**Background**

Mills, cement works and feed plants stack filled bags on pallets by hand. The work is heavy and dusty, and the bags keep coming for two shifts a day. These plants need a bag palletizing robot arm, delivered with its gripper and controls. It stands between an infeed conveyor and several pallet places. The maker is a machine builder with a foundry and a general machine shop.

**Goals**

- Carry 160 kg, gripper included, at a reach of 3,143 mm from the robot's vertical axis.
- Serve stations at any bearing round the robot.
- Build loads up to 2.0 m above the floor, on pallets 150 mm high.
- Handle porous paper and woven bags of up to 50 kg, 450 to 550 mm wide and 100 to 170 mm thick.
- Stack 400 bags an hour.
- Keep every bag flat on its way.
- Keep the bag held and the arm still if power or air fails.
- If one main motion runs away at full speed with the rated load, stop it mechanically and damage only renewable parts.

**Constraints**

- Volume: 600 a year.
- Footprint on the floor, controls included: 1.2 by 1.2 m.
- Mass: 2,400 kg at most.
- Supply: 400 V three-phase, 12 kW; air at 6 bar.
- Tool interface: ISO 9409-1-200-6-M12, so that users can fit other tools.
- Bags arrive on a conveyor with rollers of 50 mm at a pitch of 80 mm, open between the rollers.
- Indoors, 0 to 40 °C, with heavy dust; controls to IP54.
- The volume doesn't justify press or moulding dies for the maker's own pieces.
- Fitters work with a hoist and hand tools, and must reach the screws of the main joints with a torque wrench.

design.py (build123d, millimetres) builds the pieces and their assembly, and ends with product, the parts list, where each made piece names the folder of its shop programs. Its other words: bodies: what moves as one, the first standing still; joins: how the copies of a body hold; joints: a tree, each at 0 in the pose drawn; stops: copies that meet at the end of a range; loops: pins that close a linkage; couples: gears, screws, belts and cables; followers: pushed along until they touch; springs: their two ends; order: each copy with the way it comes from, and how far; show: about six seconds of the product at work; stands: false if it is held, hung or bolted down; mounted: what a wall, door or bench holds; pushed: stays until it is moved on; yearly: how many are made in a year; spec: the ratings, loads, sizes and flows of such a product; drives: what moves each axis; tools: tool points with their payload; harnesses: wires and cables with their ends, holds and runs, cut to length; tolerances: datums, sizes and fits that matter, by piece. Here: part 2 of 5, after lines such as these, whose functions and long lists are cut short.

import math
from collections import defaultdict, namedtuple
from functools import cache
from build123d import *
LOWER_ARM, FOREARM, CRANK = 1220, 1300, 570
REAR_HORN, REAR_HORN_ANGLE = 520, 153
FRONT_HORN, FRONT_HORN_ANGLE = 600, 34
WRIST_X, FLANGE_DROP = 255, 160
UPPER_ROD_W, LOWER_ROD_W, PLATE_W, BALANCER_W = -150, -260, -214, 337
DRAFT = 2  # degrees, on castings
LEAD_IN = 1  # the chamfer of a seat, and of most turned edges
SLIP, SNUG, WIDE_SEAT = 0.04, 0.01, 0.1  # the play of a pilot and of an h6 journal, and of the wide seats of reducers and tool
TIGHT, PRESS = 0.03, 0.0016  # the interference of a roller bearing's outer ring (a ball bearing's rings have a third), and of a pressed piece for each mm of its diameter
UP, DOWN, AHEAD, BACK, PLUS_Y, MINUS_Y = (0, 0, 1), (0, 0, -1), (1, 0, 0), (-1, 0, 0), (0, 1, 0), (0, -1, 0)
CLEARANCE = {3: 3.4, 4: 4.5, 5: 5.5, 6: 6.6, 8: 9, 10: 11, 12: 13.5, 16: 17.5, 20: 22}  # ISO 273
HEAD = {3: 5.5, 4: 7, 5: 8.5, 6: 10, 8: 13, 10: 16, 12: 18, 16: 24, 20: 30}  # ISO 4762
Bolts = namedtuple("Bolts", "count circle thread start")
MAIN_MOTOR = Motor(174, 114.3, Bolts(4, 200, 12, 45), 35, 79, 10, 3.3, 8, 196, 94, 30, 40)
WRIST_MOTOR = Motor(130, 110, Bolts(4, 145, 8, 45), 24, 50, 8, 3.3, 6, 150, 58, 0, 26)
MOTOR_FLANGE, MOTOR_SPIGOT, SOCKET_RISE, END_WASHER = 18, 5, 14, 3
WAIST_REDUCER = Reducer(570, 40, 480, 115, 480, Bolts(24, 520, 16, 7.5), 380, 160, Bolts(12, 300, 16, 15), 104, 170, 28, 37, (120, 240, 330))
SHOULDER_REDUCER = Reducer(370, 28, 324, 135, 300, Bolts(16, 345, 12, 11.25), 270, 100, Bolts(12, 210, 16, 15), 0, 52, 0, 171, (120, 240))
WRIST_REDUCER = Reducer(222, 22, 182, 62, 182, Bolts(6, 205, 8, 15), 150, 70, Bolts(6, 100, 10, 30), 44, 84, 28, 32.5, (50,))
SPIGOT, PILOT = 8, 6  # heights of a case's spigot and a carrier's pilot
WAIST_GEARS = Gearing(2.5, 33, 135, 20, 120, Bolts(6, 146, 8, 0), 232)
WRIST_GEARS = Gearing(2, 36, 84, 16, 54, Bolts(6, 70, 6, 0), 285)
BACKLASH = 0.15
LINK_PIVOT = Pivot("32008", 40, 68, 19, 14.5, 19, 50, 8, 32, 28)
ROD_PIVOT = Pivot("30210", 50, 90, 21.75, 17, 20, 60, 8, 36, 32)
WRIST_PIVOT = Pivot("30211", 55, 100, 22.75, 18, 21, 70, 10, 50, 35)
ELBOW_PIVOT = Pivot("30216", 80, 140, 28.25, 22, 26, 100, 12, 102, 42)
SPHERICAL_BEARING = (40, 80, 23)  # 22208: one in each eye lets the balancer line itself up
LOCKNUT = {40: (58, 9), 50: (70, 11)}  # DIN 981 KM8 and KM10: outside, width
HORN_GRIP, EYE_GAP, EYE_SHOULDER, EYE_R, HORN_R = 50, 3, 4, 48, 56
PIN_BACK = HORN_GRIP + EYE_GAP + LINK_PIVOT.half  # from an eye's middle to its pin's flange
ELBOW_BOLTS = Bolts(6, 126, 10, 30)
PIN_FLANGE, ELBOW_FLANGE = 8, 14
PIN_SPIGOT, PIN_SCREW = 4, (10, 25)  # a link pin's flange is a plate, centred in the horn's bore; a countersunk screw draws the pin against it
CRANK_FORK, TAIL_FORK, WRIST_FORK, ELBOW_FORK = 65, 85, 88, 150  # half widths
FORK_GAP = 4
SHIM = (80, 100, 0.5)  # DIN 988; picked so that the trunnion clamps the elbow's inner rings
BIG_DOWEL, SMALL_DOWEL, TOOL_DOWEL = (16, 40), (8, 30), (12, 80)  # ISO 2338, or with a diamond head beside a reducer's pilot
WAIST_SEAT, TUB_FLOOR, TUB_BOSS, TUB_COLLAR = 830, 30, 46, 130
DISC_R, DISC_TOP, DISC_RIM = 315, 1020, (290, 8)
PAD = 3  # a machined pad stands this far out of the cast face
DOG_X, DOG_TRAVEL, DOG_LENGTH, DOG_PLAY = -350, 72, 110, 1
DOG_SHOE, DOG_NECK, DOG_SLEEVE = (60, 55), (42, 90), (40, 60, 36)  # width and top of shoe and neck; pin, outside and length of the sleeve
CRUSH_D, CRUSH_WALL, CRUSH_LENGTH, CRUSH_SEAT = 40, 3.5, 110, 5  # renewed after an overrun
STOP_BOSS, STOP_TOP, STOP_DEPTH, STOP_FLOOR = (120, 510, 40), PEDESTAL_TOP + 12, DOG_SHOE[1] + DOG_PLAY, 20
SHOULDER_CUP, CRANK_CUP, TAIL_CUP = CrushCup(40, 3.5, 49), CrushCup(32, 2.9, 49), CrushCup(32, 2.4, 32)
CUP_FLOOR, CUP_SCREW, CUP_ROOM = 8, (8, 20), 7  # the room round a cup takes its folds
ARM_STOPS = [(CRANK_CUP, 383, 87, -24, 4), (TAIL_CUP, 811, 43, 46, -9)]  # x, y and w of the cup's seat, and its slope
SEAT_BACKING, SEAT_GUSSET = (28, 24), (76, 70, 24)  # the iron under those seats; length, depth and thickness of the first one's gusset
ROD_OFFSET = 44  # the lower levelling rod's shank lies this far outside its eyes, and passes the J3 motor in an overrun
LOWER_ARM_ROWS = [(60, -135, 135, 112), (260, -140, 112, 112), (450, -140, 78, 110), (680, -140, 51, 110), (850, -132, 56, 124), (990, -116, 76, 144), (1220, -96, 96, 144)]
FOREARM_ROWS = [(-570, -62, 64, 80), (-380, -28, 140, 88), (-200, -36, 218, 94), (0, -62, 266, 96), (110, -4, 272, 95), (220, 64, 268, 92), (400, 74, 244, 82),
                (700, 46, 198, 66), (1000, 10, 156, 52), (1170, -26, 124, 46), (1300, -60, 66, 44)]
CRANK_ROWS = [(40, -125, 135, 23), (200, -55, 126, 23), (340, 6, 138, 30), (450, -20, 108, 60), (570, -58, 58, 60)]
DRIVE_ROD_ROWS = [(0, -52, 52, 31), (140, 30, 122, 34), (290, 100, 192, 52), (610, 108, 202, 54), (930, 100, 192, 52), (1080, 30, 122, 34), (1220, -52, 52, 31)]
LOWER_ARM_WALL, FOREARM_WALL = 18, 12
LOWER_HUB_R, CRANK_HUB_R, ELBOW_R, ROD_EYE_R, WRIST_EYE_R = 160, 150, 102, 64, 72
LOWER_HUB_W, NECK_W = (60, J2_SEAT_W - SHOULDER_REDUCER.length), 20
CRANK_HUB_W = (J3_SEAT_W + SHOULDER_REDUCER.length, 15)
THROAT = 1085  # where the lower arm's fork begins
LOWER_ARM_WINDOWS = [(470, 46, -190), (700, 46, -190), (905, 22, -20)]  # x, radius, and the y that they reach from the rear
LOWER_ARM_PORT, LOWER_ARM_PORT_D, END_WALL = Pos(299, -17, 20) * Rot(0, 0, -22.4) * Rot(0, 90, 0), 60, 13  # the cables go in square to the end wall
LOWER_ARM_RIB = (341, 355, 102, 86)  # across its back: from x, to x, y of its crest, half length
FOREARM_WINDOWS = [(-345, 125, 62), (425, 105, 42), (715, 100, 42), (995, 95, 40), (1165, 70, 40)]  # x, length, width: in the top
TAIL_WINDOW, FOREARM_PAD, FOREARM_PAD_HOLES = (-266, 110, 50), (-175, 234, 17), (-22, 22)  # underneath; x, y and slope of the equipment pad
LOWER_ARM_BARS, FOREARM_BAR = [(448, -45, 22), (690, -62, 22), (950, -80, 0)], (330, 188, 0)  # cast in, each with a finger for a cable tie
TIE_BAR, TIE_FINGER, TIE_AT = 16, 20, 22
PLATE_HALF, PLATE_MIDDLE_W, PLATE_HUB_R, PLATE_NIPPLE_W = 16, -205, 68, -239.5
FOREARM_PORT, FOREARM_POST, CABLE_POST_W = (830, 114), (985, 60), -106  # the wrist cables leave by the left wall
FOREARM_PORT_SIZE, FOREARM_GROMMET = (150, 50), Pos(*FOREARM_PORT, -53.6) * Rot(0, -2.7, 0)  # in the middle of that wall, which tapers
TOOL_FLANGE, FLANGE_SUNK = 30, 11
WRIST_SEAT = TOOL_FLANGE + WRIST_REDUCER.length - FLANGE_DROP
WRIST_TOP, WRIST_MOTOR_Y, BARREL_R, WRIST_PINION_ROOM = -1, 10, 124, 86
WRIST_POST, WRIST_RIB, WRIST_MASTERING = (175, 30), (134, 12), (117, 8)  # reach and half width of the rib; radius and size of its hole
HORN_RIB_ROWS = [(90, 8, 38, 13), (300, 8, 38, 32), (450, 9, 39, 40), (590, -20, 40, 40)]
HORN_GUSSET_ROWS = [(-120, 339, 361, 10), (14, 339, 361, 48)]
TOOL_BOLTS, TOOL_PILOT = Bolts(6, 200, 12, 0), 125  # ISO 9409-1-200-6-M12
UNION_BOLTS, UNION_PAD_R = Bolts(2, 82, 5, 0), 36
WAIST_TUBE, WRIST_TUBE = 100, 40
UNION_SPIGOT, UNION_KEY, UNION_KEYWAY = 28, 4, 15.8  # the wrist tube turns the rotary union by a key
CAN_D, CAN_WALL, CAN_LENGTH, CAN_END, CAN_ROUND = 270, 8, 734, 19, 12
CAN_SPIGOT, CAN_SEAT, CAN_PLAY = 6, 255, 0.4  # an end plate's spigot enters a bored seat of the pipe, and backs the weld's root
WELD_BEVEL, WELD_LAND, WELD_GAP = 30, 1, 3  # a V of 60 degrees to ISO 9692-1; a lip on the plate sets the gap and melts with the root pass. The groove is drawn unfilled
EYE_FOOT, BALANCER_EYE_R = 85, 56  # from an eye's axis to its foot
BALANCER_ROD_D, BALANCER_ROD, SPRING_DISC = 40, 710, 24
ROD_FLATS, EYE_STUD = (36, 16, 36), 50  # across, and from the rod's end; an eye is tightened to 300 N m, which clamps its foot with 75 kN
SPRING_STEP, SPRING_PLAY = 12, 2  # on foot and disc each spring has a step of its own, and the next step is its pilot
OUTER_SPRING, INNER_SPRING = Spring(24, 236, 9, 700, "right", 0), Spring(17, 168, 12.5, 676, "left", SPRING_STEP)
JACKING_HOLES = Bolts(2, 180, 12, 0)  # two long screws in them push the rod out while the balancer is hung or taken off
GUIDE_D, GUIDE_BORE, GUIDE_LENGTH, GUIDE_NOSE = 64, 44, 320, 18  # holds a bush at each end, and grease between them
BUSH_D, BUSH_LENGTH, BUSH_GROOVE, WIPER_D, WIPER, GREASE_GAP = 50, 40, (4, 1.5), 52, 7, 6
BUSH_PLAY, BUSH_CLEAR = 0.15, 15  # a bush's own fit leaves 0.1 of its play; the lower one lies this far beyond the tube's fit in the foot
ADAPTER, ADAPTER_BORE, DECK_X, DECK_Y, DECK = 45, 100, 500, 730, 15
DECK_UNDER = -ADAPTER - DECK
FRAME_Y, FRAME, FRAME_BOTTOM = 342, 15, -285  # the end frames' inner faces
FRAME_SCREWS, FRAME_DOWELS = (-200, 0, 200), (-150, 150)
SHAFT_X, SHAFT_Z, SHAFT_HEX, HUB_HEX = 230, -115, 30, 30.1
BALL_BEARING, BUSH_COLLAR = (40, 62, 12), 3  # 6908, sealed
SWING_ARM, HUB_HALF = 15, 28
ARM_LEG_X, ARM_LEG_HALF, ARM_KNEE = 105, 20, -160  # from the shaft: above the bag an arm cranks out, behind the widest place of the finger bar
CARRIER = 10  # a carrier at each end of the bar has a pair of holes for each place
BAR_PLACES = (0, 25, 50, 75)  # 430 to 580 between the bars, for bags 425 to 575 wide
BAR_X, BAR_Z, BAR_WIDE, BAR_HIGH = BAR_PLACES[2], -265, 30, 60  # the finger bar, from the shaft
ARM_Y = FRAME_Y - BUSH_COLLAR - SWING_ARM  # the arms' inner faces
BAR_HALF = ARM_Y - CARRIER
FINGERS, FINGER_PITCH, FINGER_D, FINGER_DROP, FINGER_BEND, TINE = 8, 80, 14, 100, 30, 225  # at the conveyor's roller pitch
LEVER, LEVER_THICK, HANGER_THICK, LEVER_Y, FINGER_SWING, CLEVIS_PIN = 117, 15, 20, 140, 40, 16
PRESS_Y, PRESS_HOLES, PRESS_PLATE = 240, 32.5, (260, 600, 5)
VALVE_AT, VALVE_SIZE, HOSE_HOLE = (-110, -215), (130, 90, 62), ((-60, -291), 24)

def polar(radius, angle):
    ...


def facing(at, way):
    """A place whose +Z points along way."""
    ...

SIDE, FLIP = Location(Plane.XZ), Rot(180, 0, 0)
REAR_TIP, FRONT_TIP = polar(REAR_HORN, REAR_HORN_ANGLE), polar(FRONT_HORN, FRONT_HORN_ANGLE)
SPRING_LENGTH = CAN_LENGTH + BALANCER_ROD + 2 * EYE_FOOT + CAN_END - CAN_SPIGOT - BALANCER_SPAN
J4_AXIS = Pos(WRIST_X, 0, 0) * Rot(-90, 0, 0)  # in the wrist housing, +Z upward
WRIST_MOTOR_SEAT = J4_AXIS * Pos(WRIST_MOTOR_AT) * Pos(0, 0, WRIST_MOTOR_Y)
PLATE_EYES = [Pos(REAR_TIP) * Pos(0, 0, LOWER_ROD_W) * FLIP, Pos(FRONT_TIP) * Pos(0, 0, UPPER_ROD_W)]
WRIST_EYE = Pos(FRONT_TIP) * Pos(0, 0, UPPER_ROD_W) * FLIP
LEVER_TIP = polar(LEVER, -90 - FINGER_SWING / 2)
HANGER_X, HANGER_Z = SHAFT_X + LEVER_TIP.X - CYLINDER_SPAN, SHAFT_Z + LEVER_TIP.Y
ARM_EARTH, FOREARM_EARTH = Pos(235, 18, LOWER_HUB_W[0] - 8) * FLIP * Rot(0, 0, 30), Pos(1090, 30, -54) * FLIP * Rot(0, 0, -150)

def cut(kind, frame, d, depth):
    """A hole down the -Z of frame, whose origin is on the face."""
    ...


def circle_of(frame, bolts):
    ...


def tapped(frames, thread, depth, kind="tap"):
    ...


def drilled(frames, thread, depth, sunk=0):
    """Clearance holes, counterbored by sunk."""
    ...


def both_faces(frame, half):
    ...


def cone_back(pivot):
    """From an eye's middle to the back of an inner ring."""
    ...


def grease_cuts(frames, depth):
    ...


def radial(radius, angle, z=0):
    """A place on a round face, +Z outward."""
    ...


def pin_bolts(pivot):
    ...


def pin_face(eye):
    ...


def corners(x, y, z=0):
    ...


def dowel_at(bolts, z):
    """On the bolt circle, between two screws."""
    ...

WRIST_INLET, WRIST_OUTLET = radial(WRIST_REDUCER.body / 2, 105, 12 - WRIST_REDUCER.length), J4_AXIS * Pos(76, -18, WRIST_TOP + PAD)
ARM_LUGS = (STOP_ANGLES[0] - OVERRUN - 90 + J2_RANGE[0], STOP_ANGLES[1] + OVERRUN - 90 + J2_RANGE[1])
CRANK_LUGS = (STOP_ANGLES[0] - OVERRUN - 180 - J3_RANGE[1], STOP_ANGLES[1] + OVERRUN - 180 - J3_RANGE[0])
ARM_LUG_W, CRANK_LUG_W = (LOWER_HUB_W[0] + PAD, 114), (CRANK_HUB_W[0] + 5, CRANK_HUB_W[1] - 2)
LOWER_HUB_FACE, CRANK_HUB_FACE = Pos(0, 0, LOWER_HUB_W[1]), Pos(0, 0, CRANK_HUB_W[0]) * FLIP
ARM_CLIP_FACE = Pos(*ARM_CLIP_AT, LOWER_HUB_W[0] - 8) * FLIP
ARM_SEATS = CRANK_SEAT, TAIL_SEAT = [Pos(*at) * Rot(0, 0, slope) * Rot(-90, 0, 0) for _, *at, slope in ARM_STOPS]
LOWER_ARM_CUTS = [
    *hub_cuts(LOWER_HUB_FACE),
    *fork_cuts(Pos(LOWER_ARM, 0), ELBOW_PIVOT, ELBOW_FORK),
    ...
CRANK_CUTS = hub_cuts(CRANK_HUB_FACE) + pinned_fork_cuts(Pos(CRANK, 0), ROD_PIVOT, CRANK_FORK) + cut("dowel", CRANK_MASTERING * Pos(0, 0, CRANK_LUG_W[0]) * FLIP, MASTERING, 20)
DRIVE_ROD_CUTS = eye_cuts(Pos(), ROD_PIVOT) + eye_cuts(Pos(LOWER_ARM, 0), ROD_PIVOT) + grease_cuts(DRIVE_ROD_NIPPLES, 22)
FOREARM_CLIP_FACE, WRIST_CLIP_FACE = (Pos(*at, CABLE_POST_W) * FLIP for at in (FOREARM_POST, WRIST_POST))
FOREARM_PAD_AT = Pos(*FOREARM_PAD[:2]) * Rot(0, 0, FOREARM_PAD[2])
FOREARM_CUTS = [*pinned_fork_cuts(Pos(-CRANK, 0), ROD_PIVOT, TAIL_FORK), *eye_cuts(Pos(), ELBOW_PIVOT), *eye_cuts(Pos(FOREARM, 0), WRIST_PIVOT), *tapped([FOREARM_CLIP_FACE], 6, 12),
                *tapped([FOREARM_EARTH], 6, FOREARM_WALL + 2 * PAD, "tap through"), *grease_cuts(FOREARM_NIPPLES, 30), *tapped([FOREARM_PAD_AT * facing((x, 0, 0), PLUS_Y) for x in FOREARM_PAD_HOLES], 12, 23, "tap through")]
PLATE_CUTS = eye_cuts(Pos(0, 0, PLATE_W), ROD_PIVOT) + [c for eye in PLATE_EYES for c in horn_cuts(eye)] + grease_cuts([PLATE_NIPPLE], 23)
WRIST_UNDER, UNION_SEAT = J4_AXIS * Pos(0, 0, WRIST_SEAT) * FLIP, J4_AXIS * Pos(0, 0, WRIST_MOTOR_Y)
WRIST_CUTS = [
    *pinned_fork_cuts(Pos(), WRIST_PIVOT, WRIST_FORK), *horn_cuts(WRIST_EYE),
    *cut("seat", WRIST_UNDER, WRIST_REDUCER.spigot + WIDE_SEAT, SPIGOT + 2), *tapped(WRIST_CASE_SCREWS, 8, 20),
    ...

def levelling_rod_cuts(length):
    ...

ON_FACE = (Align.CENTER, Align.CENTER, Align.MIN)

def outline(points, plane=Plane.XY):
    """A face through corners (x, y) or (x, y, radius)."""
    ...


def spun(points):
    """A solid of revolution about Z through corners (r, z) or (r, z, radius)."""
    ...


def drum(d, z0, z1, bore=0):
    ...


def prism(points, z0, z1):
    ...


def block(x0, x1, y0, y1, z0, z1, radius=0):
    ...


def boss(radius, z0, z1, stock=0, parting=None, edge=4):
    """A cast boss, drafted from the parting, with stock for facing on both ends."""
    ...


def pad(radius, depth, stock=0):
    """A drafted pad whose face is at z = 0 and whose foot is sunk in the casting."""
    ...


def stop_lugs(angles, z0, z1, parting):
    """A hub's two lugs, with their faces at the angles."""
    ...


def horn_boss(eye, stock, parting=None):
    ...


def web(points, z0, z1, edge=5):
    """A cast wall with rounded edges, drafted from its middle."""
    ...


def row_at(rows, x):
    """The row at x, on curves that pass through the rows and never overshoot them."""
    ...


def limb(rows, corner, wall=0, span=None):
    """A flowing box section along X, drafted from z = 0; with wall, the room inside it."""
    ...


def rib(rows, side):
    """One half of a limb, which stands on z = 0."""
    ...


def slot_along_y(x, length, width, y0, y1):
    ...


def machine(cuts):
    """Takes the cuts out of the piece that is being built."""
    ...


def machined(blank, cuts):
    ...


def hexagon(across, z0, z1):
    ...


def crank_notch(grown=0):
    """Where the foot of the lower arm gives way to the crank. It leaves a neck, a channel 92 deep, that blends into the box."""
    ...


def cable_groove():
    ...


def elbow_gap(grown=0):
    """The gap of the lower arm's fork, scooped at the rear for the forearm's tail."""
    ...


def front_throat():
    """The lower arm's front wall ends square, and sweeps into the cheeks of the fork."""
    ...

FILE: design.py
def tie_bar(x, y, w):
    """A bar from wall to wall; a finger on it points along the link."""
    finger = spun([(0, -TIE_BAR), (TIE_FINGER / 2, -TIE_BAR, 4), (TIE_FINGER / 2, 2 * TIE_AT, 4), (0, 2 * TIE_AT)])
    return Pos(x, y) * (drum(TIE_BAR, -150, 150) + facing((0, 0, w), AHEAD) * finger)


def seat_backings():
    """Inside the lower arm: a boss under each cup, one with a gusset to the end wall and one joined to the side wall."""
    r, (under_crank, under_tail), (long, deep, thick) = CRANK_CUP.d / 2 + CUP_ROOM + 8, SEAT_BACKING, SEAT_GUSSET
    gusset = Rot(90, 0, 0) * prism([(0, 0), (0, -under_crank), (-long, -deep), (-long, 0)], -thick / 2, thick / 2)
    return [CRANK_SEAT * (drum(2 * r, -under_crank, 20) + gusset), TAIL_SEAT * block(-r, r, -80, r, -under_tail, 25, 20)]


def lower_arm_room():
    with BuildPart() as room:
        add(limb(LOWER_ARM_ROWS, 12, LOWER_ARM_WALL, (230, THROAT + 30)))
        add([crank_notch(LOWER_ARM_WALL), elbow_gap(LOWER_ARM_WALL)], mode=Mode.SUBTRACT)
        add([slot_along_y(x, 2 * radius, 2 * radius, y, 125) for x, radius, y in LOWER_ARM_WINDOWS])
        add(LOWER_ARM_PORT * drum(LOWER_ARM_PORT_D, -45, 45))
        add([tie_bar(*at) for at in LOWER_ARM_BARS] + seat_backings(), mode=Mode.SUBTRACT)
    return room.part


def lower_arm_casting(stock=0, hollow=True):
    """A box beam that bows forward, with its hub to the right and a fork at the elbow."""
    x0, x1, crest, half = LOWER_ARM_RIB
    with BuildPart() as arm:
        add(limb(LOWER_ARM_ROWS, 24))
        add(web([(x0, crest - LOWER_ARM_WALL, 6), (x1, crest - LOWER_ARM_WALL, 6), (x1, crest, 6), (x0, crest, 6)], -half, half, 2))
        add(Pos(LOWER_ARM, 0) * boss(ELBOW_R, -ELBOW_FORK, ELBOW_FORK, stock))
        add(CRANK_SEAT * pad(CRANK_CUP.d / 2 + 3, 15))
        add([crank_notch(), elbow_gap(), front_throat(), cable_groove()], mode=Mode.SUBTRACT)
        add([at * FLIP * pad(cup.d / 2 + CUP_ROOM, cup.length) for at, (cup, *_) in zip(ARM_SEATS, ARM_STOPS)], mode=Mode.SUBTRACT)
        if hollow:
            add(lower_arm_room(), mode=Mode.SUBTRACT)
        add([boss(LOWER_HUB_R, LOWER_HUB_W[0], LOWER_HUB_W[1] - PAD, parting=LOWER_HUB_W[0] + 8), LOWER_HUB_FACE * pad(SHOULDER_REDUCER.carrier / 2, 10, stock)])
        add(stop_lugs(ARM_LUGS, *ARM_LUG_W, LOWER_HUB_W[0] + 7))
        add([ARM_CLIP_FACE * pad(14, 20, stock), ARM_EARTH * pad(10, 20, stock)])
    return arm.part


def make_lower_arm():
    return machined(lower_arm_casting(), LOWER_ARM_CUTS)


def rod_gap(x0, x1):
    """The gap of a fork that takes an eye of the drive rod."""
    half = ROD_PIVOT.half + FORK_GAP
    return Rot(90, 0, 0) * block(x0, x1, -half, half, -170, 110, 10)


def crank_casting(stock=0):
    with BuildPart() as crank:
        add(limb(CRANK_ROWS, 12))
        add(Rot(90, 0, 0) * prism([(0, CRANK_HUB_W[1] - PAD), (345, CRANK_HUB_W[1] - PAD, 80), (440, 70), (0, 70)], -200, 200), mode=Mode.SUBTRACT)  # room for the lower arm's neck
        add([boss(CRANK_HUB_R, CRANK_HUB_W[0] + PAD, CRANK_HUB_W[1], parting=0, edge=2), CRANK_HUB_FACE * pad(SHOULDER_REDUCER.carrier / 2, 10, stock)])
        add([Pos(CRANK, 0) * boss(ROD_EYE_R, -CRANK_FORK, CRANK_FORK, stock), stop_lugs(CRANK_LUGS, *CRANK_LUG_W, 0)])
        add([rod_gap(CRANK - 130, CRANK + 100), Rot(90, 0, 0) * prism([(CRANK - 190, 0, 8), (CRANK - 125, -28), (CRANK - 125, 28)], -170, 110)], mode=Mode.SUBTRACT)
        add(spun([(0, -50), (42, -50), (40, 0), (42, 30), (0, 30)]), mode=Mode.SUBTRACT)
    return crank.part


def make_crank():
    return machined(crank_casting(), CRANK_CUTS)


def recess(points, z, depth):
    """A drafted panel sunk into the face at z, toward z = 0."""
    with BuildPart() as panel:
        extrude(outline(points, Plane.XY.offset(abs(z) + 1)), -depth - 1, taper=20)
        if z < 0:
            mirror(about=Plane.XY, mode=Mode.REPLACE)
    return panel.part


def drive_rod_casting(stock=0):
    """Bowed to the rear, so that it passes the shoulder at full reach."""
    with BuildPart() as rod:
        add(limb(DRIVE_ROD_ROWS, 12))
        add([Pos(x, 0) * boss(ROD_EYE_R - 2, -ROD_PIVOT.half, ROD_PIVOT.half, stock) for x in (0, LOWER_ARM)])
        for panel in ([(15, 126), (265, 126), (265, 178), (15, 178)], [(285, 124), (425, 80), (425, 132), (285, 176)]):  # from the rod's middle
            add([recess([(LOWER_ARM / 2 + side * x, y, 18) for x, y in panel], z, 28) for side in (1, -1) for z in (55, -55)], mode=Mode.SUBTRACT)
    return rod.part


def make_drive_rod():
    return machined(drive_rod_casting(), DRIVE_ROD_CUTS)


def levelling_rod_casting(length, stock=0, aside=0):
    with BuildPart() as rod:
        add(limb([(0, -34, 34, 22), *((x, aside - 21, aside + 21, 18) for x in (160, length - 160)), (length, -34, 34, 22)], 11))
        add([Pos(x, 0) * boss(EYE_R, -LINK_PIVOT.half, LINK_PIVOT.half, stock, edge=3) for x in (0, length)])
    return rod.part


def make_lower_levelling_rod():
    return machined(levelling_rod_casting(LOWER_ARM, aside=ROD_OFFSET), levelling_rod_cuts(LOWER_ARM))


def make_upper_levelling_rod():
    return machined(levelling_rod_casting(FOREARM), levelling_rod_cuts(FOREARM))


def forearm_room():
    """Open at the windows, at the cable port, and underneath between the elbow's two bearing bosses."""
    inner = ELBOW_PIVOT.half - ELBOW_PIVOT.seat - 10
    with BuildPart() as room:
        add(limb(FOREARM_ROWS, 10, FOREARM_WALL, (-395, 1205)))
        add([face * drum(2 * ELBOW_R - 12, 0, 60) for face in both_faces(Pos(), inner)], mode=Mode.SUBTRACT)
        add(tie_bar(*FOREARM_BAR), mode=Mode.SUBTRACT)
        add(Rot(90, 0, 0) * block(-150, 235, -inner + 2, inner - 2, -110, 150, 16))
        for x, length, width in FOREARM_WINDOWS:
            top = row_at(FOREARM_ROWS, x)[2]
            add(slot_along_y(x, length, width, top - 55, top + 70))
        under = row_at(FOREARM_ROWS, TAIL_WINDOW[0])[1]
        add(slot_along_y(*TAIL_WINDOW, under - 70, under + 40))
        add(Pos(*FOREARM_PORT) * Rot(-90, 0, 0) * slot_along_y(0, *FOREARM_PORT_SIZE, 0, 110))
    return room.part


def forearm_casting(stock=0, hollow=True):
    """A hollow beam that arches over the elbow, from the tail's fork to the wrist's eye."""
    with BuildPart() as arm:
        add(limb(FOREARM_ROWS, 22))
        add(boss(ELBOW_R, -ELBOW_PIVOT.half, ELBOW_PIVOT.half, stock))
        add(Pos(-CRANK, 0) * boss(ROD_EYE_R + 6, -TAIL_FORK, TAIL_FORK, stock))
        add(Pos(FOREARM, 0) * boss(WRIST_EYE_R, -WRIST_PIVOT.half, WRIST_PIVOT.half, stock))
        add([FOREARM_CLIP_FACE * pad(14, 66, stock), FOREARM_EARTH * pad(10, 10, stock), FOREARM_PAD_AT * web([(-40, -30), (40, -30), (40, 0, 6), (-40, 0, 6)], -40, 40, 3)])
        add(rod_gap(-CRANK - 110, -CRANK + 145), mode=Mode.SUBTRACT)
        if hollow:
            add(forearm_room(), mode=Mode.SUBTRACT)
    return arm.part


def make_forearm():
    return machined(forearm_casting(), FOREARM_CUTS)


def elbow_plate_casting(stock=0):
    """A V of two horns with sunk panels, on its own hub."""
    with BuildPart() as plate:
        for length, angle in ((FRONT_HORN, FRONT_HORN_ANGLE), (REAR_HORN, REAR_HORN_ANGLE)):
            horn = Pos(0, 0, PLATE_MIDDLE_W) * Rot(0, 0, angle)
            add(horn * web([(0, -104), (90, -112, 100), (length, -50), (length, 50), (0, 104)], -PLATE_HALF, PLATE_HALF))
            add(horn * recess([(150, -66, 16), (length - 75, -36, 16), (length - 75, 36, 16), (150, 66, 16)], -PLATE_HALF, 14), mode=Mode.SUBTRACT)
        add(boss(110, PLATE_MIDDLE_W - PLATE_HALF - 4, PLATE_MIDDLE_W + PLATE_HALF + 4, edge=3))
        add(boss(PLATE_HUB_R, PLATE_W - ROD_PIVOT.half, PLATE_W + ROD_PIVOT.half, stock, PLATE_MIDDLE_W))
        add([horn_boss(eye, stock, -abs(eye.position.Z - PLATE_MIDDLE_W)) for eye in PLATE_EYES])
    return plate.part


def make_elbow_plate():
    return machined(elbow_plate_casting(), PLATE_CUTS)

def wrist_housing_casting(stock=0):
    """A gear case between two cheeks; the left cheek rises as an open horn to the levelling rod."""
    x, y, _ = FRONT_TIP
    inner, outer = WRIST_PIVOT.half + FORK_GAP + 2, WRIST_FORK - PAD - 1
    horn = [(0, -62), (345, -62), (385, 20, 80), (x + 44, y - 24), (x - 22, y + 44), (120, 134, 200), (0, 64)]
    window = [(366, 62, 14), (474, 296, 14), (366, 256, 14)]
    port = [(215, 14, 16), (335, 14, 16), (335, 150, 16), (215, 110, 16)]
    with BuildPart() as housing:
        add(web(horn, -outer, -inner))
        for opening in (window, port):
            extrude(outline(opening, Plane.XY.offset(-(inner + outer) / 2)), 20, both=True, taper=-DRAFT, mode=Mode.SUBTRACT)
        add(web([(0, -62), (200, -62), (200, -12), (120, -4, 80), (20, 62)], inner, outer))
        add([face * boss(WRIST_EYE_R - 5, inner - 2 - WRIST_FORK, 0, edge=2) for face in both_faces(Pos(), WRIST_FORK)])
        add([face * pad(WRIST_EYE_R - 9, 5, stock) for face in both_faces(Pos(), WRIST_FORK)])
        add(pin_face(WRIST_EYE) * spun([(0, -PAD), (HORN_R + 12, -PAD), (HORN_R + 300, 12), (0, 12)]), mode=Mode.SUBTRACT)  # room for the pin's flange and the forearm
        with Locations((0, 0, -(inner + outer) / 2)):
            add([Rot(0, 0, FRONT_HORN_ANGLE) * rib(HORN_RIB_ROWS, Keep.BOTTOM), Rot(0, 0, -90) * rib(HORN_GUSSET_ROWS, Keep.TOP)])
        add(horn_boss(WRIST_EYE, stock, UPPER_ROD_W + (inner + outer) / 2))
        add(J4_AXIS * spun([(0, WRIST_SEAT - stock), (113, WRIST_SEAT - stock), (114, WRIST_SEAT + PAD), (BARREL_R, WRIST_SEAT + PAD, 3), (BARREL_R - 2, WRIST_TOP, 10), (0, WRIST_TOP)]))
        half = WRIST_MOTOR.square / 2 + 2
        add(WRIST_MOTOR_SEAT * block(-half, half, -half, half, WRIST_SEAT + 4 - WRIST_MOTOR_Y, stock, 18))
        add([UNION_SEAT * pad(UNION_PAD_R, 20, stock)] + [at * pad(10, 20, stock) for at in circle_of(UNION_SEAT, UNION_BOLTS)])
        add([WRIST_CLIP_FACE * pad(14, 30, stock), WRIST_OUTLET * pad(9, 10, stock)])
        add(J4_AXIS * block(102, WRIST_RIB[0], -WRIST_RIB[1], WRIST_RIB[1], WRIST_SEAT + PAD + 1, WRIST_TOP + PAD, 6))
        add(J4_AXIS * spun([(0, WRIST_SEAT - 10), (89, WRIST_SEAT - 10), (88.5, WRIST_TOP - 14, 3), (0, WRIST_TOP - 14)]), mode=Mode.SUBTRACT)  # the grease chamber
    return housing.part


def make_wrist_housing():
    return machined(wrist_housing_casting(), WRIST_CUTS)


# ---------------------------------------------------------------- turned pieces
Round = namedtuple("Round", "outside inside cuts", defaults=((), ()))


def steps(start, *lengths, inside=False, edge=LEAD_IN):
    """The corners (r, z) of a row of (diameter, end) from z = start, with every standing edge chamfered. Diameter 0 leaves a bore blind."""
    out, way = [], 1 if inside else -1
    for k, (d, end) in enumerate(lengths):
        r, z = d / 2, lengths[k - 1][1] if k else start
        low, high = (d > 0 and (not 0 <= n < len(lengths) or way * (lengths[n][0] - d) > 2 * edge) for n in (k - 1, k + 1))
        blend = edge * (k > 0 and abs(lengths[k - 1][0] - d) < SLIP)
        out += [(r + way * edge, z), (r, z + edge)] if low else [(r, z + blend)]
        out += [(r, end - edge), (r + way * edge, end)] if high else [(r, end)]
    return out


def bores(start, *lengths, edge=LEAD_IN):
    return steps(start, *lengths, inside=True, edge=edge)


def turned(shape):
    inside = shape.inside or [(0, shape.outside[0][1]), (0, shape.outside[-1][1])]
    while len(inside) > 2 and inside[0][0] == inside[1][0] == 0:
        inside = inside[1:]
    while len(inside) > 2 and inside[-1][0] == inside[-2][0] == 0:
        inside = inside[:-1]
    ends = [(0, shape.outside[k][1]) for k in (-1, 0) if inside[k][0] == 0 and inside[k][1] != shape.outside[k][1]]
    top, bottom = [p for p in ends if p[1] > inside[-1][1]], [p for p in ends if p[1] < inside[0][1]]
    with BuildPart() as piece:
        revolve(outline([*shape.outside, *top, *inside[::-1], *bottom], Plane.XZ), Axis.Z)
        machine(shape.cuts)
    return piece.part


def pressed(d):
    return round(PRESS * d, 2)


def journal(pivot, middle):
    """The lengths of an overhung pin through an eye whose middle is at z = middle: seal land, then bearings and locknut."""
    back = middle + cone_back(pivot)
    return (pivot.land - SLIP, middle - cone_back(pivot)), (pivot.bore - SNUG, back - 4), (pivot.bore - SLIP, back + LOCKNUT[pivot.bore][1] + 2)


def locknut_thread(pivot, middle):
    """Diameter, pitch and the two ends of the thread on that pin."""
    return pivot.bore, 1.5, journal(pivot, middle)[-1][1], middle + cone_back(pivot) - 3


def fork_pin(pivot, half, head, thick):
    end = 2 * half + SLEEVE_FLOOR - 1
    cuts = tapped([Pos(0, 0, end)], 12, 26) + drilled(circle_of(FLIP * Pos(0, 0, thick), pin_bolts(pivot)), 6, thick)
    return Round(steps(-thick, (head, 0), (pivot.land - SLIP, half - cone_back(pivot)), (pivot.bore - SNUG, end)), cuts=cuts)


def fork_sleeve(pivot, half, head, thick):
    """Floats in the right cheek, so that its screw clamps only the inner rings and their spacer against the pin's shoulder."""
    start = cone_back(pivot) - half - SLEEVE_FLOAT
    return Round(steps(start, (pivot.land - SLIP, 0), (head, thick)), bores(start, (pivot.bore + SLIP / 2, SLEEVE_FLOOR), (CLEARANCE[12], SLEEVE_SCREW), (HEAD[12] + 2, thick), edge=0.5))


def cone_front(pivot):
    """From an eye's middle to the small face of an inner ring."""
    return cone_back(pivot) - pivot.cone


def spacer(name, stock=0):
    """The elbow has two, each with a flange that keeps the grease in its bearing."""
    pivot, length = SPACERS[name]
    d = round(pivot.bore + (pivot.outside - pivot.bore) / 4)
    shield = [(d, pivot.half - pivot.seat - 8), (pivot.outside - 2 * EYE_SHOULDER - 1, pivot.half - pivot.seat - 2)] if pivot is ELBOW_PIVOT else []
    return Round(steps(-stock, *shield, (d, length + stock), edge=0.5 + stock), bores(-stock, (pivot.bore + 0.2, length + stock), edge=0.5 + stock))


def pivot_cap(seat, depth=6):
    """Pressed into the bearing seat, over the locknut; z = 0 is the eye's face."""
    return Round(steps(-depth, (seat + pressed(seat), 0), (seat + 12, 8)), bores(-depth, (seat - 6, 5), (0, 8), edge=0.5))


def can_end(*inside):
    """The outside of an end plate: its half of the weld's groove, and its spigot toward +Z."""
    groove = [(CAN_D / 2, -WELD_GAP - WELD_FLANK), (WELD_ROOT, -WELD_GAP), (WELD_ROOT, 0)]
    return [(CAN_D / 2, -CAN_END, CAN_ROUND), *groove, *steps(-CAN_END, (CAN_D, 0), (CAN_SEAT - CAN_PLAY, CAN_SPIGOT), *inside)[4:]]


def pilot(spring):
    return spring.d - 2 * spring.wire - SPRING_PLAY


def crush_cup(cup):
    return Round(steps(0, (cup.d, cup.length), edge=0.4), bores(0, (0, CUP_FLOOR), (cup.d - 2 * cup.wall, cup.length), edge=0.4), drilled([Pos(0, 0, CUP_FLOOR)], CUP_SCREW[0], CUP_FLOOR))


def tip_diameter(gears, teeth):
    return gears.module * (teeth + 2)


def pinion_blank(gears, motor, stock=0):
    length = motor.shaft_length - MOTOR_SPIGOT + 1
    return Round(steps(0, (tip_diameter(gears, gears.pinion), gears.face + 3), (motor.shaft + 21, length), edge=0.5), bores(0, (motor.shaft + SLIP / 2 - 2 * stock, length), edge=0.5))


def wheel_blank(gears, stock=0):
    return Round(steps(0, (tip_diameter(gears, gears.wheel), gears.face), edge=0.5), bores(0, (gears.pilot + SLIP - 2 * stock, gears.face), edge=0.5),
                 drilled(circle_of(Pos(0, 0, gears.face), gears.bolts), gears.bolts.thread, gears.face))


SLEEVE_SCREW, SLEEVE_FLOOR, SLEEVE_FLOAT = -6, -18, 1
SPACERS = {"Link spacer": (LINK_PIVOT, 2 * cone_front(LINK_PIVOT)), "Rod spacer": (ROD_PIVOT, 2 * cone_front(ROD_PIVOT)), "Wrist spacer": (WRIST_PIVOT, 2 * cone_front(WRIST_PIVOT)),
           "Elbow spacer": (ELBOW_PIVOT, cone_front(ELBOW_PIVOT)), "Eye spacer": (LINK_PIVOT, cone_back(LINK_PIVOT) - SPHERICAL_BEARING[2] / 2)}
FORKS = {"Crank": (ROD_PIVOT, CRANK_FORK, 96, 6), "Tail": (ROD_PIVOT, TAIL_FORK, 96, 6), "Wrist": (WRIST_PIVOT, WRIST_FORK, 118, 12)}
PLATE_MIDDLE, TRUNNION_MIDDLE = -PLATE_W - ELBOW_FORK, BALANCER_W - ELBOW_FORK  # from the fork's faces
ELBOW_LAND = cone_back(ELBOW_PIVOT) - ELBOW_FORK
ELBOW_FLANGE_CUTS = drilled(circle_of(Pos(0, 0, ELBOW_FLANGE), ELBOW_BOLTS), 10, ELBOW_FLANGE)
CAN_BORE, WELD_ROOT = CAN_D - 2 * CAN_WALL, CAN_SEAT / 2 + WELD_LAND
WELD_FLANK = (CAN_D / 2 - WELD_ROOT) * math.tan(math.radians(WELD_BEVEL))
TOOL_DOWEL_AT, DECK_DOWEL_AT, ADAPTER_BOLTS = Pos(0, TOOL_BOLTS.circle / 2), Pos(0, -TOOL_BOLTS.circle / 2), Bolts(2, TOOL_BOLTS.circle, 8, 30)
GUIDE_SEAT, GUIDE_TOP = CAN_END + CAN_SPIGOT + SPRING_STEP, GUIDE_LENGTH - GUIDE_NOSE
BUSH_LEVELS = (GUIDE_SEAT + BUSH_CLEAR, GUIDE_TOP - BUSH_LENGTH)
GUIDE_NIPPLE = radial(GUIDE_D / 2 + 3, 180, WIPER + GREASE_GAP / 2 - GUIDE_NOSE)
WAIST_TUBE_TOP, WRIST_TUBE_TOP = DISC_TOP + 1 - WAIST_SEAT + 2 * PILOT, FLANGE_DROP + WRIST_MOTOR_Y - 2
PIN_PLATE_FACE = FLIP * Pos(0, 0, PIN_FLANGE)
ROUND = {
    "link_pin": Round(steps(PIN_SPIGOT, *journal(LINK_PIVOT, PIN_BACK)), cuts=tapped([Pos(0, 0, PIN_SPIGOT) * FLIP], PIN_SCREW[0], 18)),
    "pin_plate": Round(steps(-PIN_FLANGE, (84, 0), (LINK_PIVOT.land - WIDE_SEAT, PIN_SPIGOT)),
                       cuts=drilled(circle_of(PIN_PLATE_FACE, pin_bolts(LINK_PIVOT)), 6, PIN_FLANGE) + cut("sink", PIN_PLATE_FACE, CLEARANCE[PIN_SCREW[0]], PIN_FLANGE + PIN_SPIGOT)),
    "elbow_shaft": Round(steps(6 - 2 * ELBOW_FORK, (ELBOW_PIVOT.bore - SNUG, ELBOW_LAND), (ELBOW_PIVOT.land - SLIP, 0), (146, ELBOW_FLANGE), *journal(ROD_PIVOT, PLATE_MIDDLE)), cuts=ELBOW_FLANGE_CUTS),
    "trunnion": Round(steps(ELBOW_LAND + SHIM[2], (ELBOW_PIVOT.land - SLIP, 0), (146, ELBOW_FLANGE), (104, 70), (72, TRUNNION_MIDDLE - LINK_PIVOT.half - EYE_GAP), *journal(LINK_PIVOT, TRUNNION_MIDDLE)),
                      bores(ELBOW_LAND + SHIM[2], (ELBOW_PIVOT.bore + SLIP / 2, -3), (0, 0)), ELBOW_FLANGE_CUTS),
    **{f"{name.lower()}_pin": fork_pin(*sizes) for name, sizes in FORKS.items()},
    **{f"{name.lower()}_sleeve": fork_sleeve(*sizes) for name, sizes in FORKS.items()},
    "shoulder_crush_cup": crush_cup(SHOULDER_CUP),
    "crank_crush_cup": crush_cup(CRANK_CUP),
    "tail_crush_cup": crush_cup(TAIL_CUP),
    "link_cap": pivot_cap(LINK_PIVOT.outside),
    "plate_cap": pivot_cap(ROD_PIVOT.outside),
    "eye_cap": pivot_cap(SPHERICAL_BEARING[1], LINK_PIVOT.half - SPHERICAL_BEARING[2] / 2),
    "waist_tube": Round(steps(0, (WAIST_REDUCER.pilot - 0.4, PILOT - 0.1), (WAIST_TUBE, WAIST_TUBE_TOP)), bores(0, (WAIST_TUBE - 12, WAIST_TUBE_TOP), edge=2)),
    "wrist_tube": Round(steps(PILOT + 2, (WRIST_TUBE, WRIST_TUBE_TOP)), bores(PILOT + 2, (WRIST_TUBE - 8, WRIST_TUBE_TOP - 70), (UNION_SPIGOT, WRIST_TUBE_TOP))),
    "tool_flange": Round(steps(0, (250, TOOL_FLANGE)), bores(0, (TOOL_PILOT, PILOT + 2), (WRIST_TUBE - pressed(WRIST_TUBE), TOOL_FLANGE - PILOT - 0.1), (WRIST_REDUCER.pilot, TOOL_FLANGE), edge=0.5),
                         [*drilled(circle_of(FLIP * Pos(0, 0, -PILOT - 2), WRIST_REDUCER.out_bolts), 10, TOOL_FLANGE - PILOT - 2, FLANGE_SUNK),
                          *tapped(circle_of(FLIP, TOOL_BOLTS), 12, TOOL_FLANGE, "tap through"), *cut("ream", TOOL_DOWEL_AT * FLIP, TOOL_DOWEL[0], TOOL_FLANGE),
                          *cut("dowel", dowel_at(WRIST_REDUCER.out_bolts, TOOL_FLANGE), SMALL_DOWEL[0], SMALL_DOWEL[1] / 2),
                          *cut("ream", Pos(WRIST_MASTERING[0], 0) * FLIP, WRIST_MASTERING[1], TOOL_FLANGE)]),
    "gripper_adapter": Round(steps(-ADAPTER, (230, 0), (TOOL_PILOT - WIDE_SEAT, PILOT - 1), edge=0.5), bores(-ADAPTER, (ADAPTER_BORE, PILOT - 1), edge=0.5),
                             [*drilled(circle_of(Pos(), TOOL_BOLTS), 12, ADAPTER), *cut("ream", TOOL_DOWEL_AT, TOOL_DOWEL[0], ADAPTER),
                              *cut("dowel", DECK_DOWEL_AT * Pos(0, 0, -ADAPTER) * FLIP, SMALL_DOWEL[0], SMALL_DOWEL[1] - DECK + 1),
                              *tapped([at * FLIP for at in circle_of(Pos(0, 0, -ADAPTER), ADAPTER_BOLTS)], 8, 18)]),
    "can_head": Round(can_end(), cuts=tapped([Pos(0, 0, -CAN_END) * FLIP], 20, CAN_END + CAN_SPIGOT, "tap through")
                      + tapped(circle_of(Pos(0, 0, -CAN_END) * FLIP, JACKING_HOLES), 12, CAN_END + CAN_SPIGOT, "tap through")),
    "can_foot": Round(can_end(*((pilot(s), CAN_SPIGOT + s.seat + SPRING_STEP) for s in (OUTER_SPRING, INNER_SPRING))), bores(-CAN_END, (GUIDE_D, CAN_SPIGOT + 2 * SPRING_STEP))),
    "guide_tube": Round(steps(-GUIDE_NOSE, (GUIDE_D + 6, 0), (GUIDE_D + pressed(GUIDE_D), GUIDE_SEAT), (GUIDE_D - 3, GUIDE_TOP)),
                        bores(-GUIDE_NOSE, (WIPER_D, BUSH_LEVELS[0]), (BUSH_D, BUSH_LEVELS[0] + BUSH_LENGTH), (GUIDE_BORE, BUSH_LEVELS[1]), (BUSH_D, GUIDE_TOP), edge=0.5), grease_cuts([GUIDE_NIPPLE], 11)),
    "guide_bush": Round(steps(0, (BUSH_D + pressed(BUSH_D), BUSH_LENGTH)), bores(0, (BALANCER_ROD_D + BUSH_PLAY, BUSH_LENGTH))),
    "shaft_bush": Round(steps(-BUSH_COLLAR, (BALL_BEARING[0] + 6, 0), (BALL_BEARING[0] + TIGHT / 3, BALL_BEARING[2]), edge=0.5), bores(-BUSH_COLLAR, (SHAFT_HEX - 1, BALL_BEARING[2]), edge=0.5)),
    "spring_disc": Round(steps(-2 * SPRING_STEP, *((pilot(s), -s.seat) for s in (INNER_SPRING, OUTER_SPRING)), (OUTER_SPRING.d + 2, SPRING_DISC)),
                         bores(-2 * SPRING_STEP, (BALANCER_ROD_D + 0.1, 0), (CLEARANCE[20], SPRING_DISC))),
}


def make_link_pin():
    return turned(ROUND["link_pin"])


def make_pin_plate():
    return turned(ROUND["pin_plate"])


def make_elbow_shaft():
    """Carries the forearm between the cheeks, and the elbow plate outside the left one."""
    return turned(ROUND["elbow_shaft"])


def make_trunnion():
    """Closes the elbow on the right, and carries the balancer."""
    return turned(ROUND["trunnion"])


def make_crank_pin():
    return turned(ROUND["crank_pin"])


def make_crank_sleeve():
    return turned(ROUND["crank_sleeve"])


def make_tail_pin():
    return turned(ROUND["tail_pin"])


def make_tail_sleeve():
    return turned(ROUND["tail_sleeve"])


def make_wrist_pin():
    return turned(ROUND["wrist_pin"])


def make_wrist_sleeve():
    return turned(ROUND["wrist_sleeve"])


def make_link_cap():
    return turned(ROUND["link_cap"])


def make_plate_cap():
    return turned(ROUND["plate_cap"])


def make_link_spacer():
    return turned(spacer("Link spacer"))


def make_rod_spacer():
    return turned(spacer("Rod spacer"))


def make_wrist_spacer():
    return turned(spacer("Wrist spacer"))


def make_elbow_spacer():
    return turned(spacer("Elbow spacer"))


def make_eye_spacer():
    return turned(spacer("Eye spacer"))


def make_eye_cap():
    return turned(ROUND["eye_cap"])


def make_waist_tube():
    return turned(ROUND["waist_tube"])


def make_wrist_tube():
    with BuildPart() as tube:
        add(turned(ROUND["wrist_tube"]))
        add(block(0, UNION_KEYWAY, -UNION_KEY / 2, UNION_KEY / 2, 0, WRIST_TUBE_TOP), mode=Mode.SUBTRACT)
    return tube.part


def make_tool_flange():
    return turned(ROUND["tool_flange"])


def make_gripper_adapter():
    return turned(ROUND["gripper_adapter"])


def make_can_head():
    return turned(ROUND["can_head"])


def make_can_foot():
    return turned(ROUND["can_foot"])


def make_guide_tube():
    return turned(ROUND["guide_tube"])


def make_guide_bush():
    """Its groove leads the grease along the rod."""
    wide, deep = BUSH_GROOVE
    with BuildPart() as bush:
        add(turned(ROUND["guide_bush"]))
        add(block(0, BALANCER_ROD_D / 2 + deep, -wide / 2, wide / 2, 0, BUSH_LENGTH), mode=Mode.SUBTRACT)
    return bush.part


def make_spring_disc():
    return turned(ROUND["spring_disc"])


def make_shoulder_crush_cup():
    return turned(ROUND["shoulder_crush_cup"])


def make_crank_crush_cup():
    return turned(ROUND["crank_crush_cup"])


def make_tail_crush_cup():
    return turned(ROUND["tail_crush_cup"])


# ---------------------------------------------------------------- J1 stop
DOG_TOP = DOG_NECK[1] + DOG_SLEEVE[2] + 2
DOG_ENDS = [facing((0, side * DOG_LENGTH / 2, STOP_DEPTH / 2), (0, side, 0)) for side in (-1, 1)]
DOG_CUTS = [c for at in DOG_ENDS for c in cut("pocket", at, CRUSH_D + 0.3, CRUSH_SEAT)]


def make_stop_dog():
    """A long shoe that cannot tip under its cover, a neck through the cover's slot, and a pin for the sleeve."""
    with BuildPart() as dog:
        for wide, top in (DOG_SHOE, DOG_NECK):
            Box(wide, DOG_LENGTH, top, align=ON_FACE)
        Cylinder(DOG_SLEEVE[0] / 2, DOG_TOP, align=ON_FACE)
        chamfer(dog.edges().sort_by(Axis.Z)[-1], LEAD_IN)
        machine(DOG_CUTS)
    return dog.part


def make_crush_tube():
    return drum(CRUSH_D, 0, CRUSH_LENGTH, CRUSH_D - 2 * CRUSH_WALL)


# ---------------------------------------------------------------- gears
def teeth_outline(module, teeth):
    """Involute teeth of 20 degrees, one on +X, running a little past the tip circle."""
    pitch = module * teeth / 2
    base, root, tip = pitch * math.cos(math.radians(20)), pitch - 1.25 * module, pitch + 1.1 * module
    involute = lambda r: math.tan(a := math.acos(min(base / r, 1))) - a
    half = lambda r: math.degrees((math.pi * module / 2 - BACKLASH) / (2 * pitch) + involute(pitch) - involute(r))
    radii = [root + (tip - root) * k / 5 for k in range(6)]
    edges = []
    for k in range(teeth):
        middle, following = 360 * k / teeth, 360 * (k + 1) / teeth
        rising, falling = ([polar(r, middle + side * half(r)) for r in radii] for side in (-1, 1))
        edges += [Edge.make_spline(rising), Edge.make_line(rising[-1], falling[-1]), Edge.make_spline(falling[::-1]), Edge.make_line(falling[0], polar(root, following - half(root)))]
    return Face(Wire(edges))


def spur_gear(blank, gears, teeth, motor=None):
    with BuildPart() as gear:
        add(turned(blank))
        extrude(teeth_outline(gears.module, teeth), 100, both=True, mode=Mode.INTERSECT)
        if motor:  # DIN 6885 keyway
            add(block(0, motor.shaft / 2 + motor.key_rise, -motor.key / 2, motor.key / 2, -1, 100), mode=Mode.SUBTRACT)
    return gear.part


def make_waist_pinion():
    return spur_gear(pinion_blank(WAIST_GEARS, MAIN_MOTOR), WAIST_GEARS, WAIST_GEARS.pinion, MAIN_MOTOR)


def make_waist_wheel():
    return spur_gear(wheel_blank(WAIST_GEARS), WAIST_GEARS, WAIST_GEARS.wheel)


def make_wrist_pinion():
    return spur_gear(pinion_blank(WRIST_GEARS, WRIST_MOTOR), WRIST_GEARS, WRIST_GEARS.pinion, WRIST_MOTOR)


def make_wrist_wheel():
    return spur_gear(wheel_blank(WRIST_GEARS), WRIST_GEARS, WRIST_GEARS.wheel)


# ---------------------------------------------------------------- balancer
BALANCER_ROD_CUTS = tapped([Pos()], 20, 50) + tapped([Pos(0, 0, -BALANCER_ROD) * FLIP], 20, 30)
EYE_FOOT_HALF, EYE_WEB_HALF, EYE_NIPPLE = 30, LINK_PIVOT.half - PAD - 1, radial(BALANCER_EYE_R, 90)
EYE_LOCK = Pos(0, 18 - EYE_FOOT)  # a set screw locks the tightened eye on the idle end of its stud
EYE_FOOT_CUTS = tapped([facing((0, -EYE_FOOT, 0), MINUS_Y)], 20, 29)
EYE_OUT, EYE_IN = both_faces(Pos(), LINK_PIVOT.half)
BALANCER_EYE_CUTS = [*cut("seat", EYE_OUT, SPHERICAL_BEARING[1] - TIGHT, LINK_PIVOT.half + SPHERICAL_BEARING[2] / 2),
                     *cut("seat", EYE_IN, LINK_PIVOT.outside - TIGHT, LINK_PIVOT.half - SPHERICAL_BEARING[2] / 2 + 1), *grease_cuts([EYE_NIPPLE], 17),
                     *tapped([EYE_LOCK * Pos(0, 0, EYE_WEB_HALF)], 8, 20, "tap through")]


CAN_ENDS = both_faces(Pos(0, 0, CAN_LENGTH / 2), CAN_LENGTH / 2)
CAN_CUTS = [c for at in CAN_ENDS for c in cut("pocket", at, CAN_SEAT, CAN_SPIGOT + 2)]


def make_can():
    """Each end is bevelled for its weld, and bored for its plate's spigot."""
    outside = [(WELD_ROOT, 0), (CAN_D / 2, WELD_FLANK), (CAN_D / 2, CAN_LENGTH - WELD_FLANK), (WELD_ROOT, CAN_LENGTH)]
    return turned(Round(outside, [(CAN_BORE / 2, 0), (CAN_BORE / 2, CAN_LENGTH)], CAN_CUTS))


def make_balancer_rod():
    """z = 0 is its end at the spring disc."""
    across, start, end = ROD_FLATS
    with BuildPart() as rod:
        add(drum(BALANCER_ROD_D, -BALANCER_ROD, 0))
        with PolarLocations(0, 2):
            add(block(across / 2, across, -across, across, -end, -start), mode=Mode.SUBTRACT)
        machine(BALANCER_ROD_CUTS)
    return rod.part


def balancer_eye_casting(stock=0):
    foot, half, r = -EYE_FOOT - PAD, EYE_WEB_HALF, BALANCER_EYE_R
    with BuildPart() as eye:
        add(web([(r - 4, 0), (4 - r, 0), (-EYE_FOOT_HALF, foot), (EYE_FOOT_HALF, foot)], -half, half))
        add(boss(r, -LINK_PIVOT.half, LINK_PIVOT.half, stock, edge=3))
    return eye.part


def make_balancer_eye():
    with BuildPart() as eye:
        add(balancer_eye_casting())
        split(bisect_by=Plane.XZ.offset(EYE_FOOT), keep=Keep.BOTTOM)
        machine(BALANCER_EYE_CUTS + EYE_FOOT_CUTS)
    return eye.part


def fitted(spring):
    return SPRING_LENGTH - 2 * spring.seat


def coil(spring):
    return drum(spring.d, 0, fitted(spring), spring.d - 2 * spring.wire)


def make_balancer_spring():
    return coil(OUTER_SPRING)


def make_inner_balancer_spring():
    return coil(INNER_SPRING)


# ---------------------------------------------------------------- gripper
HALVES = [Rot(0, 0, 0), Rot(0, 0, 180)]  # the gripper's two sides are alike
HANGER_SCREWS = (-22, 22)
DECK_FACE = Pos(0, 0, -ADAPTER)
FRAME_SCREW_PLACES = [half * DECK_FACE * Pos(x, FRAME_Y + FRAME / 2) for half in HALVES for x in FRAME_SCREWS]
DECK_DOWELS = [DECK_FACE * DECK_DOWEL_AT] + [half * DECK_FACE * Pos(x, FRAME_Y + FRAME / 2) for half in HALVES for x in FRAME_DOWELS]
HANGER_SCREW_PLACES = [half * DECK_FACE * Pos(HANGER_X + x, LEVER_Y) for half in HALVES for x in HANGER_SCREWS]
PRESS_SCREW_PLACES = [half * DECK_FACE * Pos(0, PRESS_Y) * at for half in HALVES for at in corners(PRESS_HOLES / 2, PRESS_HOLES / 2)]
VALVE_FEET = [Pos(x * (VALVE_SIZE[0] / 2 + 8), 0) for x in (1, -1)]
DECK_OUTLINE = [(x * DECK_X / 2, y * DECK_Y / 2, 12) for x, y in ((1, 1), (-1, 1), (-1, -1), (1, -1))]
VALVE_WINDOW = [(VALVE_AT[0] + x * 56, VALVE_AT[1] + y * 38, 10) for x, y in ((1, 1), (-1, 1), (-1, -1), (1, -1))]
HOSE_CLIP_FACE = Pos(-72, 140, DECK_UNDER) * FLIP
DECK_OPENINGS = [((0, 0), ADAPTER_BORE), HOSE_HOLE]
DECK_CUTS = [*drilled(circle_of(DECK_FACE, TOOL_BOLTS), 12, DECK), *drilled(FRAME_SCREW_PLACES + HANGER_SCREW_PLACES + circle_of(DECK_FACE, ADAPTER_BOLTS), 8, DECK),
             *drilled(PRESS_SCREW_PLACES, 6, DECK), *cut("ream", DECK_FACE * TOOL_DOWEL_AT, TOOL_DOWEL[0], DECK), *[c for at in DECK_DOWELS for c in cut("ream", at, SMALL_DOWEL[0], DECK)],
             *tapped([DECK_FACE * Pos(*VALVE_AT) * at for at in VALVE_FEET], 5, DECK, "tap through"), *tapped([HOSE_CLIP_FACE], 6, DECK, "tap through")]
FRAME_HALF_OUTLINE = [(SHAFT_X + 42, DECK_UNDER, 0), (SHAFT_X + 42, FRAME_BOTTOM, 12)]
FRAME_OUTLINE = FRAME_HALF_OUTLINE + [(-x, z, r) for x, z, r in FRAME_HALF_OUTLINE[::-1]]
FRAME_WINDOW = [(side * (SHAFT_X - 42), z, 20) for side, z in ((1, DECK_UNDER - 42), (-1, DECK_UNDER - 42), (-1, FRAME_BOTTOM + 48), (1, FRAME_BOTTOM + 48))]
FRAME_SEATS = [c for x in (SHAFT_X, -SHAFT_X) for c in cut("seat", Pos(x, SHAFT_Z, FRAME), BALL_BEARING[1] - TIGHT / 3, BALL_BEARING[2])]
FRAME_OPENINGS = [((x, SHAFT_Z), BALL_BEARING[1] - 5) for x in (SHAFT_X, -SHAFT_X)]
FRAME_CUTS = [*tapped([facing((x, DECK_UNDER, FRAME / 2), PLUS_Y) for x in FRAME_SCREWS], 8, 18),
              *[c for x in FRAME_DOWELS for c in cut("dowel", facing((x, DECK_UNDER, FRAME / 2), PLUS_Y), SMALL_DOWEL[0], SMALL_DOWEL[1] - DECK + 1)]]
HUB_TOP = [(HUB_HALF, HUB_HALF, 12), (-HUB_HALF, HUB_HALF, 12)]
ARM_INSIDE, ARM_OUTSIDE, ARM_END = ARM_LEG_X - ARM_LEG_HALF, ARM_LEG_X + ARM_LEG_HALF, BAR_Z - 34
SWING_ARM_OUTLINE = [*HUB_TOP, (-HUB_HALF, -HUB_HALF, 12), (ARM_INSIDE, ARM_KNEE, 60), (ARM_INSIDE, ARM_END, 8), (ARM_OUTSIDE, ARM_END, 8), (ARM_OUTSIDE, ARM_KNEE + 30, 100)]
BAR_SCREWS = (-19, 19)
HUB_SCREW = facing((0, HUB_HALF, SWING_ARM / 2), PLUS_Y)  # draws a flat of the shaft against the hub
SWING_ARM_CUTS = drilled([HUB_SCREW], 8, HUB_HALF) + drilled([Pos(ARM_LEG_X, BAR_Z + z, SWING_ARM) for z in BAR_SCREWS], 10, SWING_ARM)
CARRIER_ENDS = (-BAR_WIDE / 2, ARM_LEG_X - BAR_PLACES[0] + BAR_WIDE / 2)

CARRIER_OUTLINE = [(CARRIER_ENDS[end], side * BAR_HIGH / 2, 8) for end, side in ((1, 1), (0, 1), (0, -1), (1, -1))]
CARRIER_CUTS = [*drilled([Pos(0, z, CARRIER) for z in BAR_SCREWS], 10, CARRIER), *tapped([Pos(ARM_LEG_X - x, z, CARRIER) for x in BAR_PLACES for z in BAR_SCREWS], 10, CARRIER, "tap through")]
LEVER_OUTLINE = [*HUB_TOP, (LEVER_TIP.X - 20, LEVER_TIP.Y - 17, 15), (LEVER_TIP.X + 10, LEVER_TIP.Y - 17, 15), (HUB_HALF, -18, 30)]
LEVER_CUTS = drilled([HUB_SCREW], 8, HUB_HALF) + cut("ream", Pos(LEVER_TIP) * Pos(0, 0, LEVER_THICK), CLEVIS_PIN, LEVER_THICK)
HANGER_OUTLINE = [(34, DECK_UNDER - HANGER_Z, 0), (-34, DECK_UNDER - HANGER_Z, 0), (-14, -16, 12), (14, -16, 12)]
HANGER_CUTS = cut("ream", Pos(0, 0, HANGER_THICK), CLEVIS_PIN, HANGER_THICK) + tapped([facing((x, DECK_UNDER - HANGER_Z, HANGER_THICK / 2), PLUS_Y) for x in HANGER_SCREWS], 8, 18)
SHAFT_HALF = FRAME_Y + BALL_BEARING[2]
SHAFT_CUTS = tapped([facing((0, SHAFT_HEX / 2, z), PLUS_Y) for z in (-ARM_Y - SWING_ARM / 2, -LEVER_Y, ARM_Y + SWING_ARM / 2)], 8, 15)
FINGER_TOP, FINGER_SCREW = BAR_HIGH / 2 + 1, 16
FINGER_YS = [(k - (FINGERS - 1) / 2) * FINGER_PITCH for k in range(FINGERS)]
FINGER_CUTS = tapped([facing((FINGER_D / 2, 0, FINGER_SCREW), AHEAD)], 6, FINGER_D, "tap through")
FINGER_SCREW_PLACES = [facing((BAR_WIDE / 2, y, FINGER_SCREW), AHEAD) for y in FINGER_YS]
BAR_CUTS = [*[c for y in FINGER_YS for c in cut("drill", Pos(0, y, BAR_HIGH / 2), FINGER_D + 0.25, BAR_HIGH)], *drilled(FINGER_SCREW_PLACES, 6, BAR_WIDE / 2),
            *tapped([facing((0, side * BAR_HALF, z), (0, side, 0)) for side in (1, -1) for z in BAR_SCREWS], 10, 30, "tap through")]  # into the last finger's hole
PRESS_LIP, PRESS_BEND = 28, 35


def flat_plate(points, thick, windows=(), openings=(), cuts=(), z=0):
    """A plate cut to its outline, with windows and round openings, then machined."""
    with BuildPart() as plate:
        with BuildSketch(Plane.XY.offset(z)):
            add(outline(points))
            for window in windows:
                add(outline(window), mode=Mode.SUBTRACT)
            for at, d in openings:
                with Locations(at):
                    Circle(d / 2, mode=Mode.SUBTRACT)
        extrude(amount=thick)
        machine(cuts)
    return plate.part


def bent_strip(middle, thick, width, cuts=()):
    """Sheet bent along a middle line in XZ, with an inner radius of one thickness; its width is centred on y = 0."""
    with BuildPart() as strip:
        with BuildLine(Plane.XZ) as path:
            FilletPolyline(*middle, radius=1.5 * thick)
        (x0, z0), (x1, z1) = middle[:2]
        with BuildSketch(Plane((x0, 0, z0), x_dir=PLUS_Y, z_dir=(x1 - x0, 0, z1 - z0))):
            Rectangle(width, thick)
        sweep(path=path.line)
        machine(cuts)
    return strip.part


def make_gripper_deck():
    return flat_plate(DECK_OUTLINE, DECK, [VALVE_WINDOW], DECK_OPENINGS, DECK_CUTS, DECK_UNDER)


def make_end_frame():
    return flat_plate(FRAME_OUTLINE, FRAME, [FRAME_WINDOW], FRAME_OPENINGS, FRAME_SEATS + FRAME_CUTS)


def hub_plate(points, thick, cuts):
    with BuildPart() as plate:
        add(flat_plate(points, thick, cuts=cuts))
        add(hexagon(HUB_HEX, 0, thick), mode=Mode.SUBTRACT)
    return plate.part


def make_swing_arm():
    return hub_plate(SWING_ARM_OUTLINE, SWING_ARM, SWING_ARM_CUTS)


def make_bar_carrier():
    return flat_plate(CARRIER_OUTLINE, CARRIER, cuts=CARRIER_CUTS)


def make_finger_lever():
    return hub_plate(LEVER_OUTLINE, LEVER_THICK, LEVER_CUTS)


def make_cylinder_hanger():
    return flat_plate(HANGER_OUTLINE, HANGER_THICK, cuts=HANGER_CUTS)


def make_finger_shaft():
    return machined(hexagon(SHAFT_HEX, -SHAFT_HALF, SHAFT_HALF), SHAFT_CUTS)


def make_shaft_bush():
    with BuildPart() as bush:
        add(turned(ROUND["shaft_bush"]))
        add(hexagon(HUB_HEX, -BUSH_COLLAR, BALL_BEARING[2]), mode=Mode.SUBTRACT)
    return bush.part
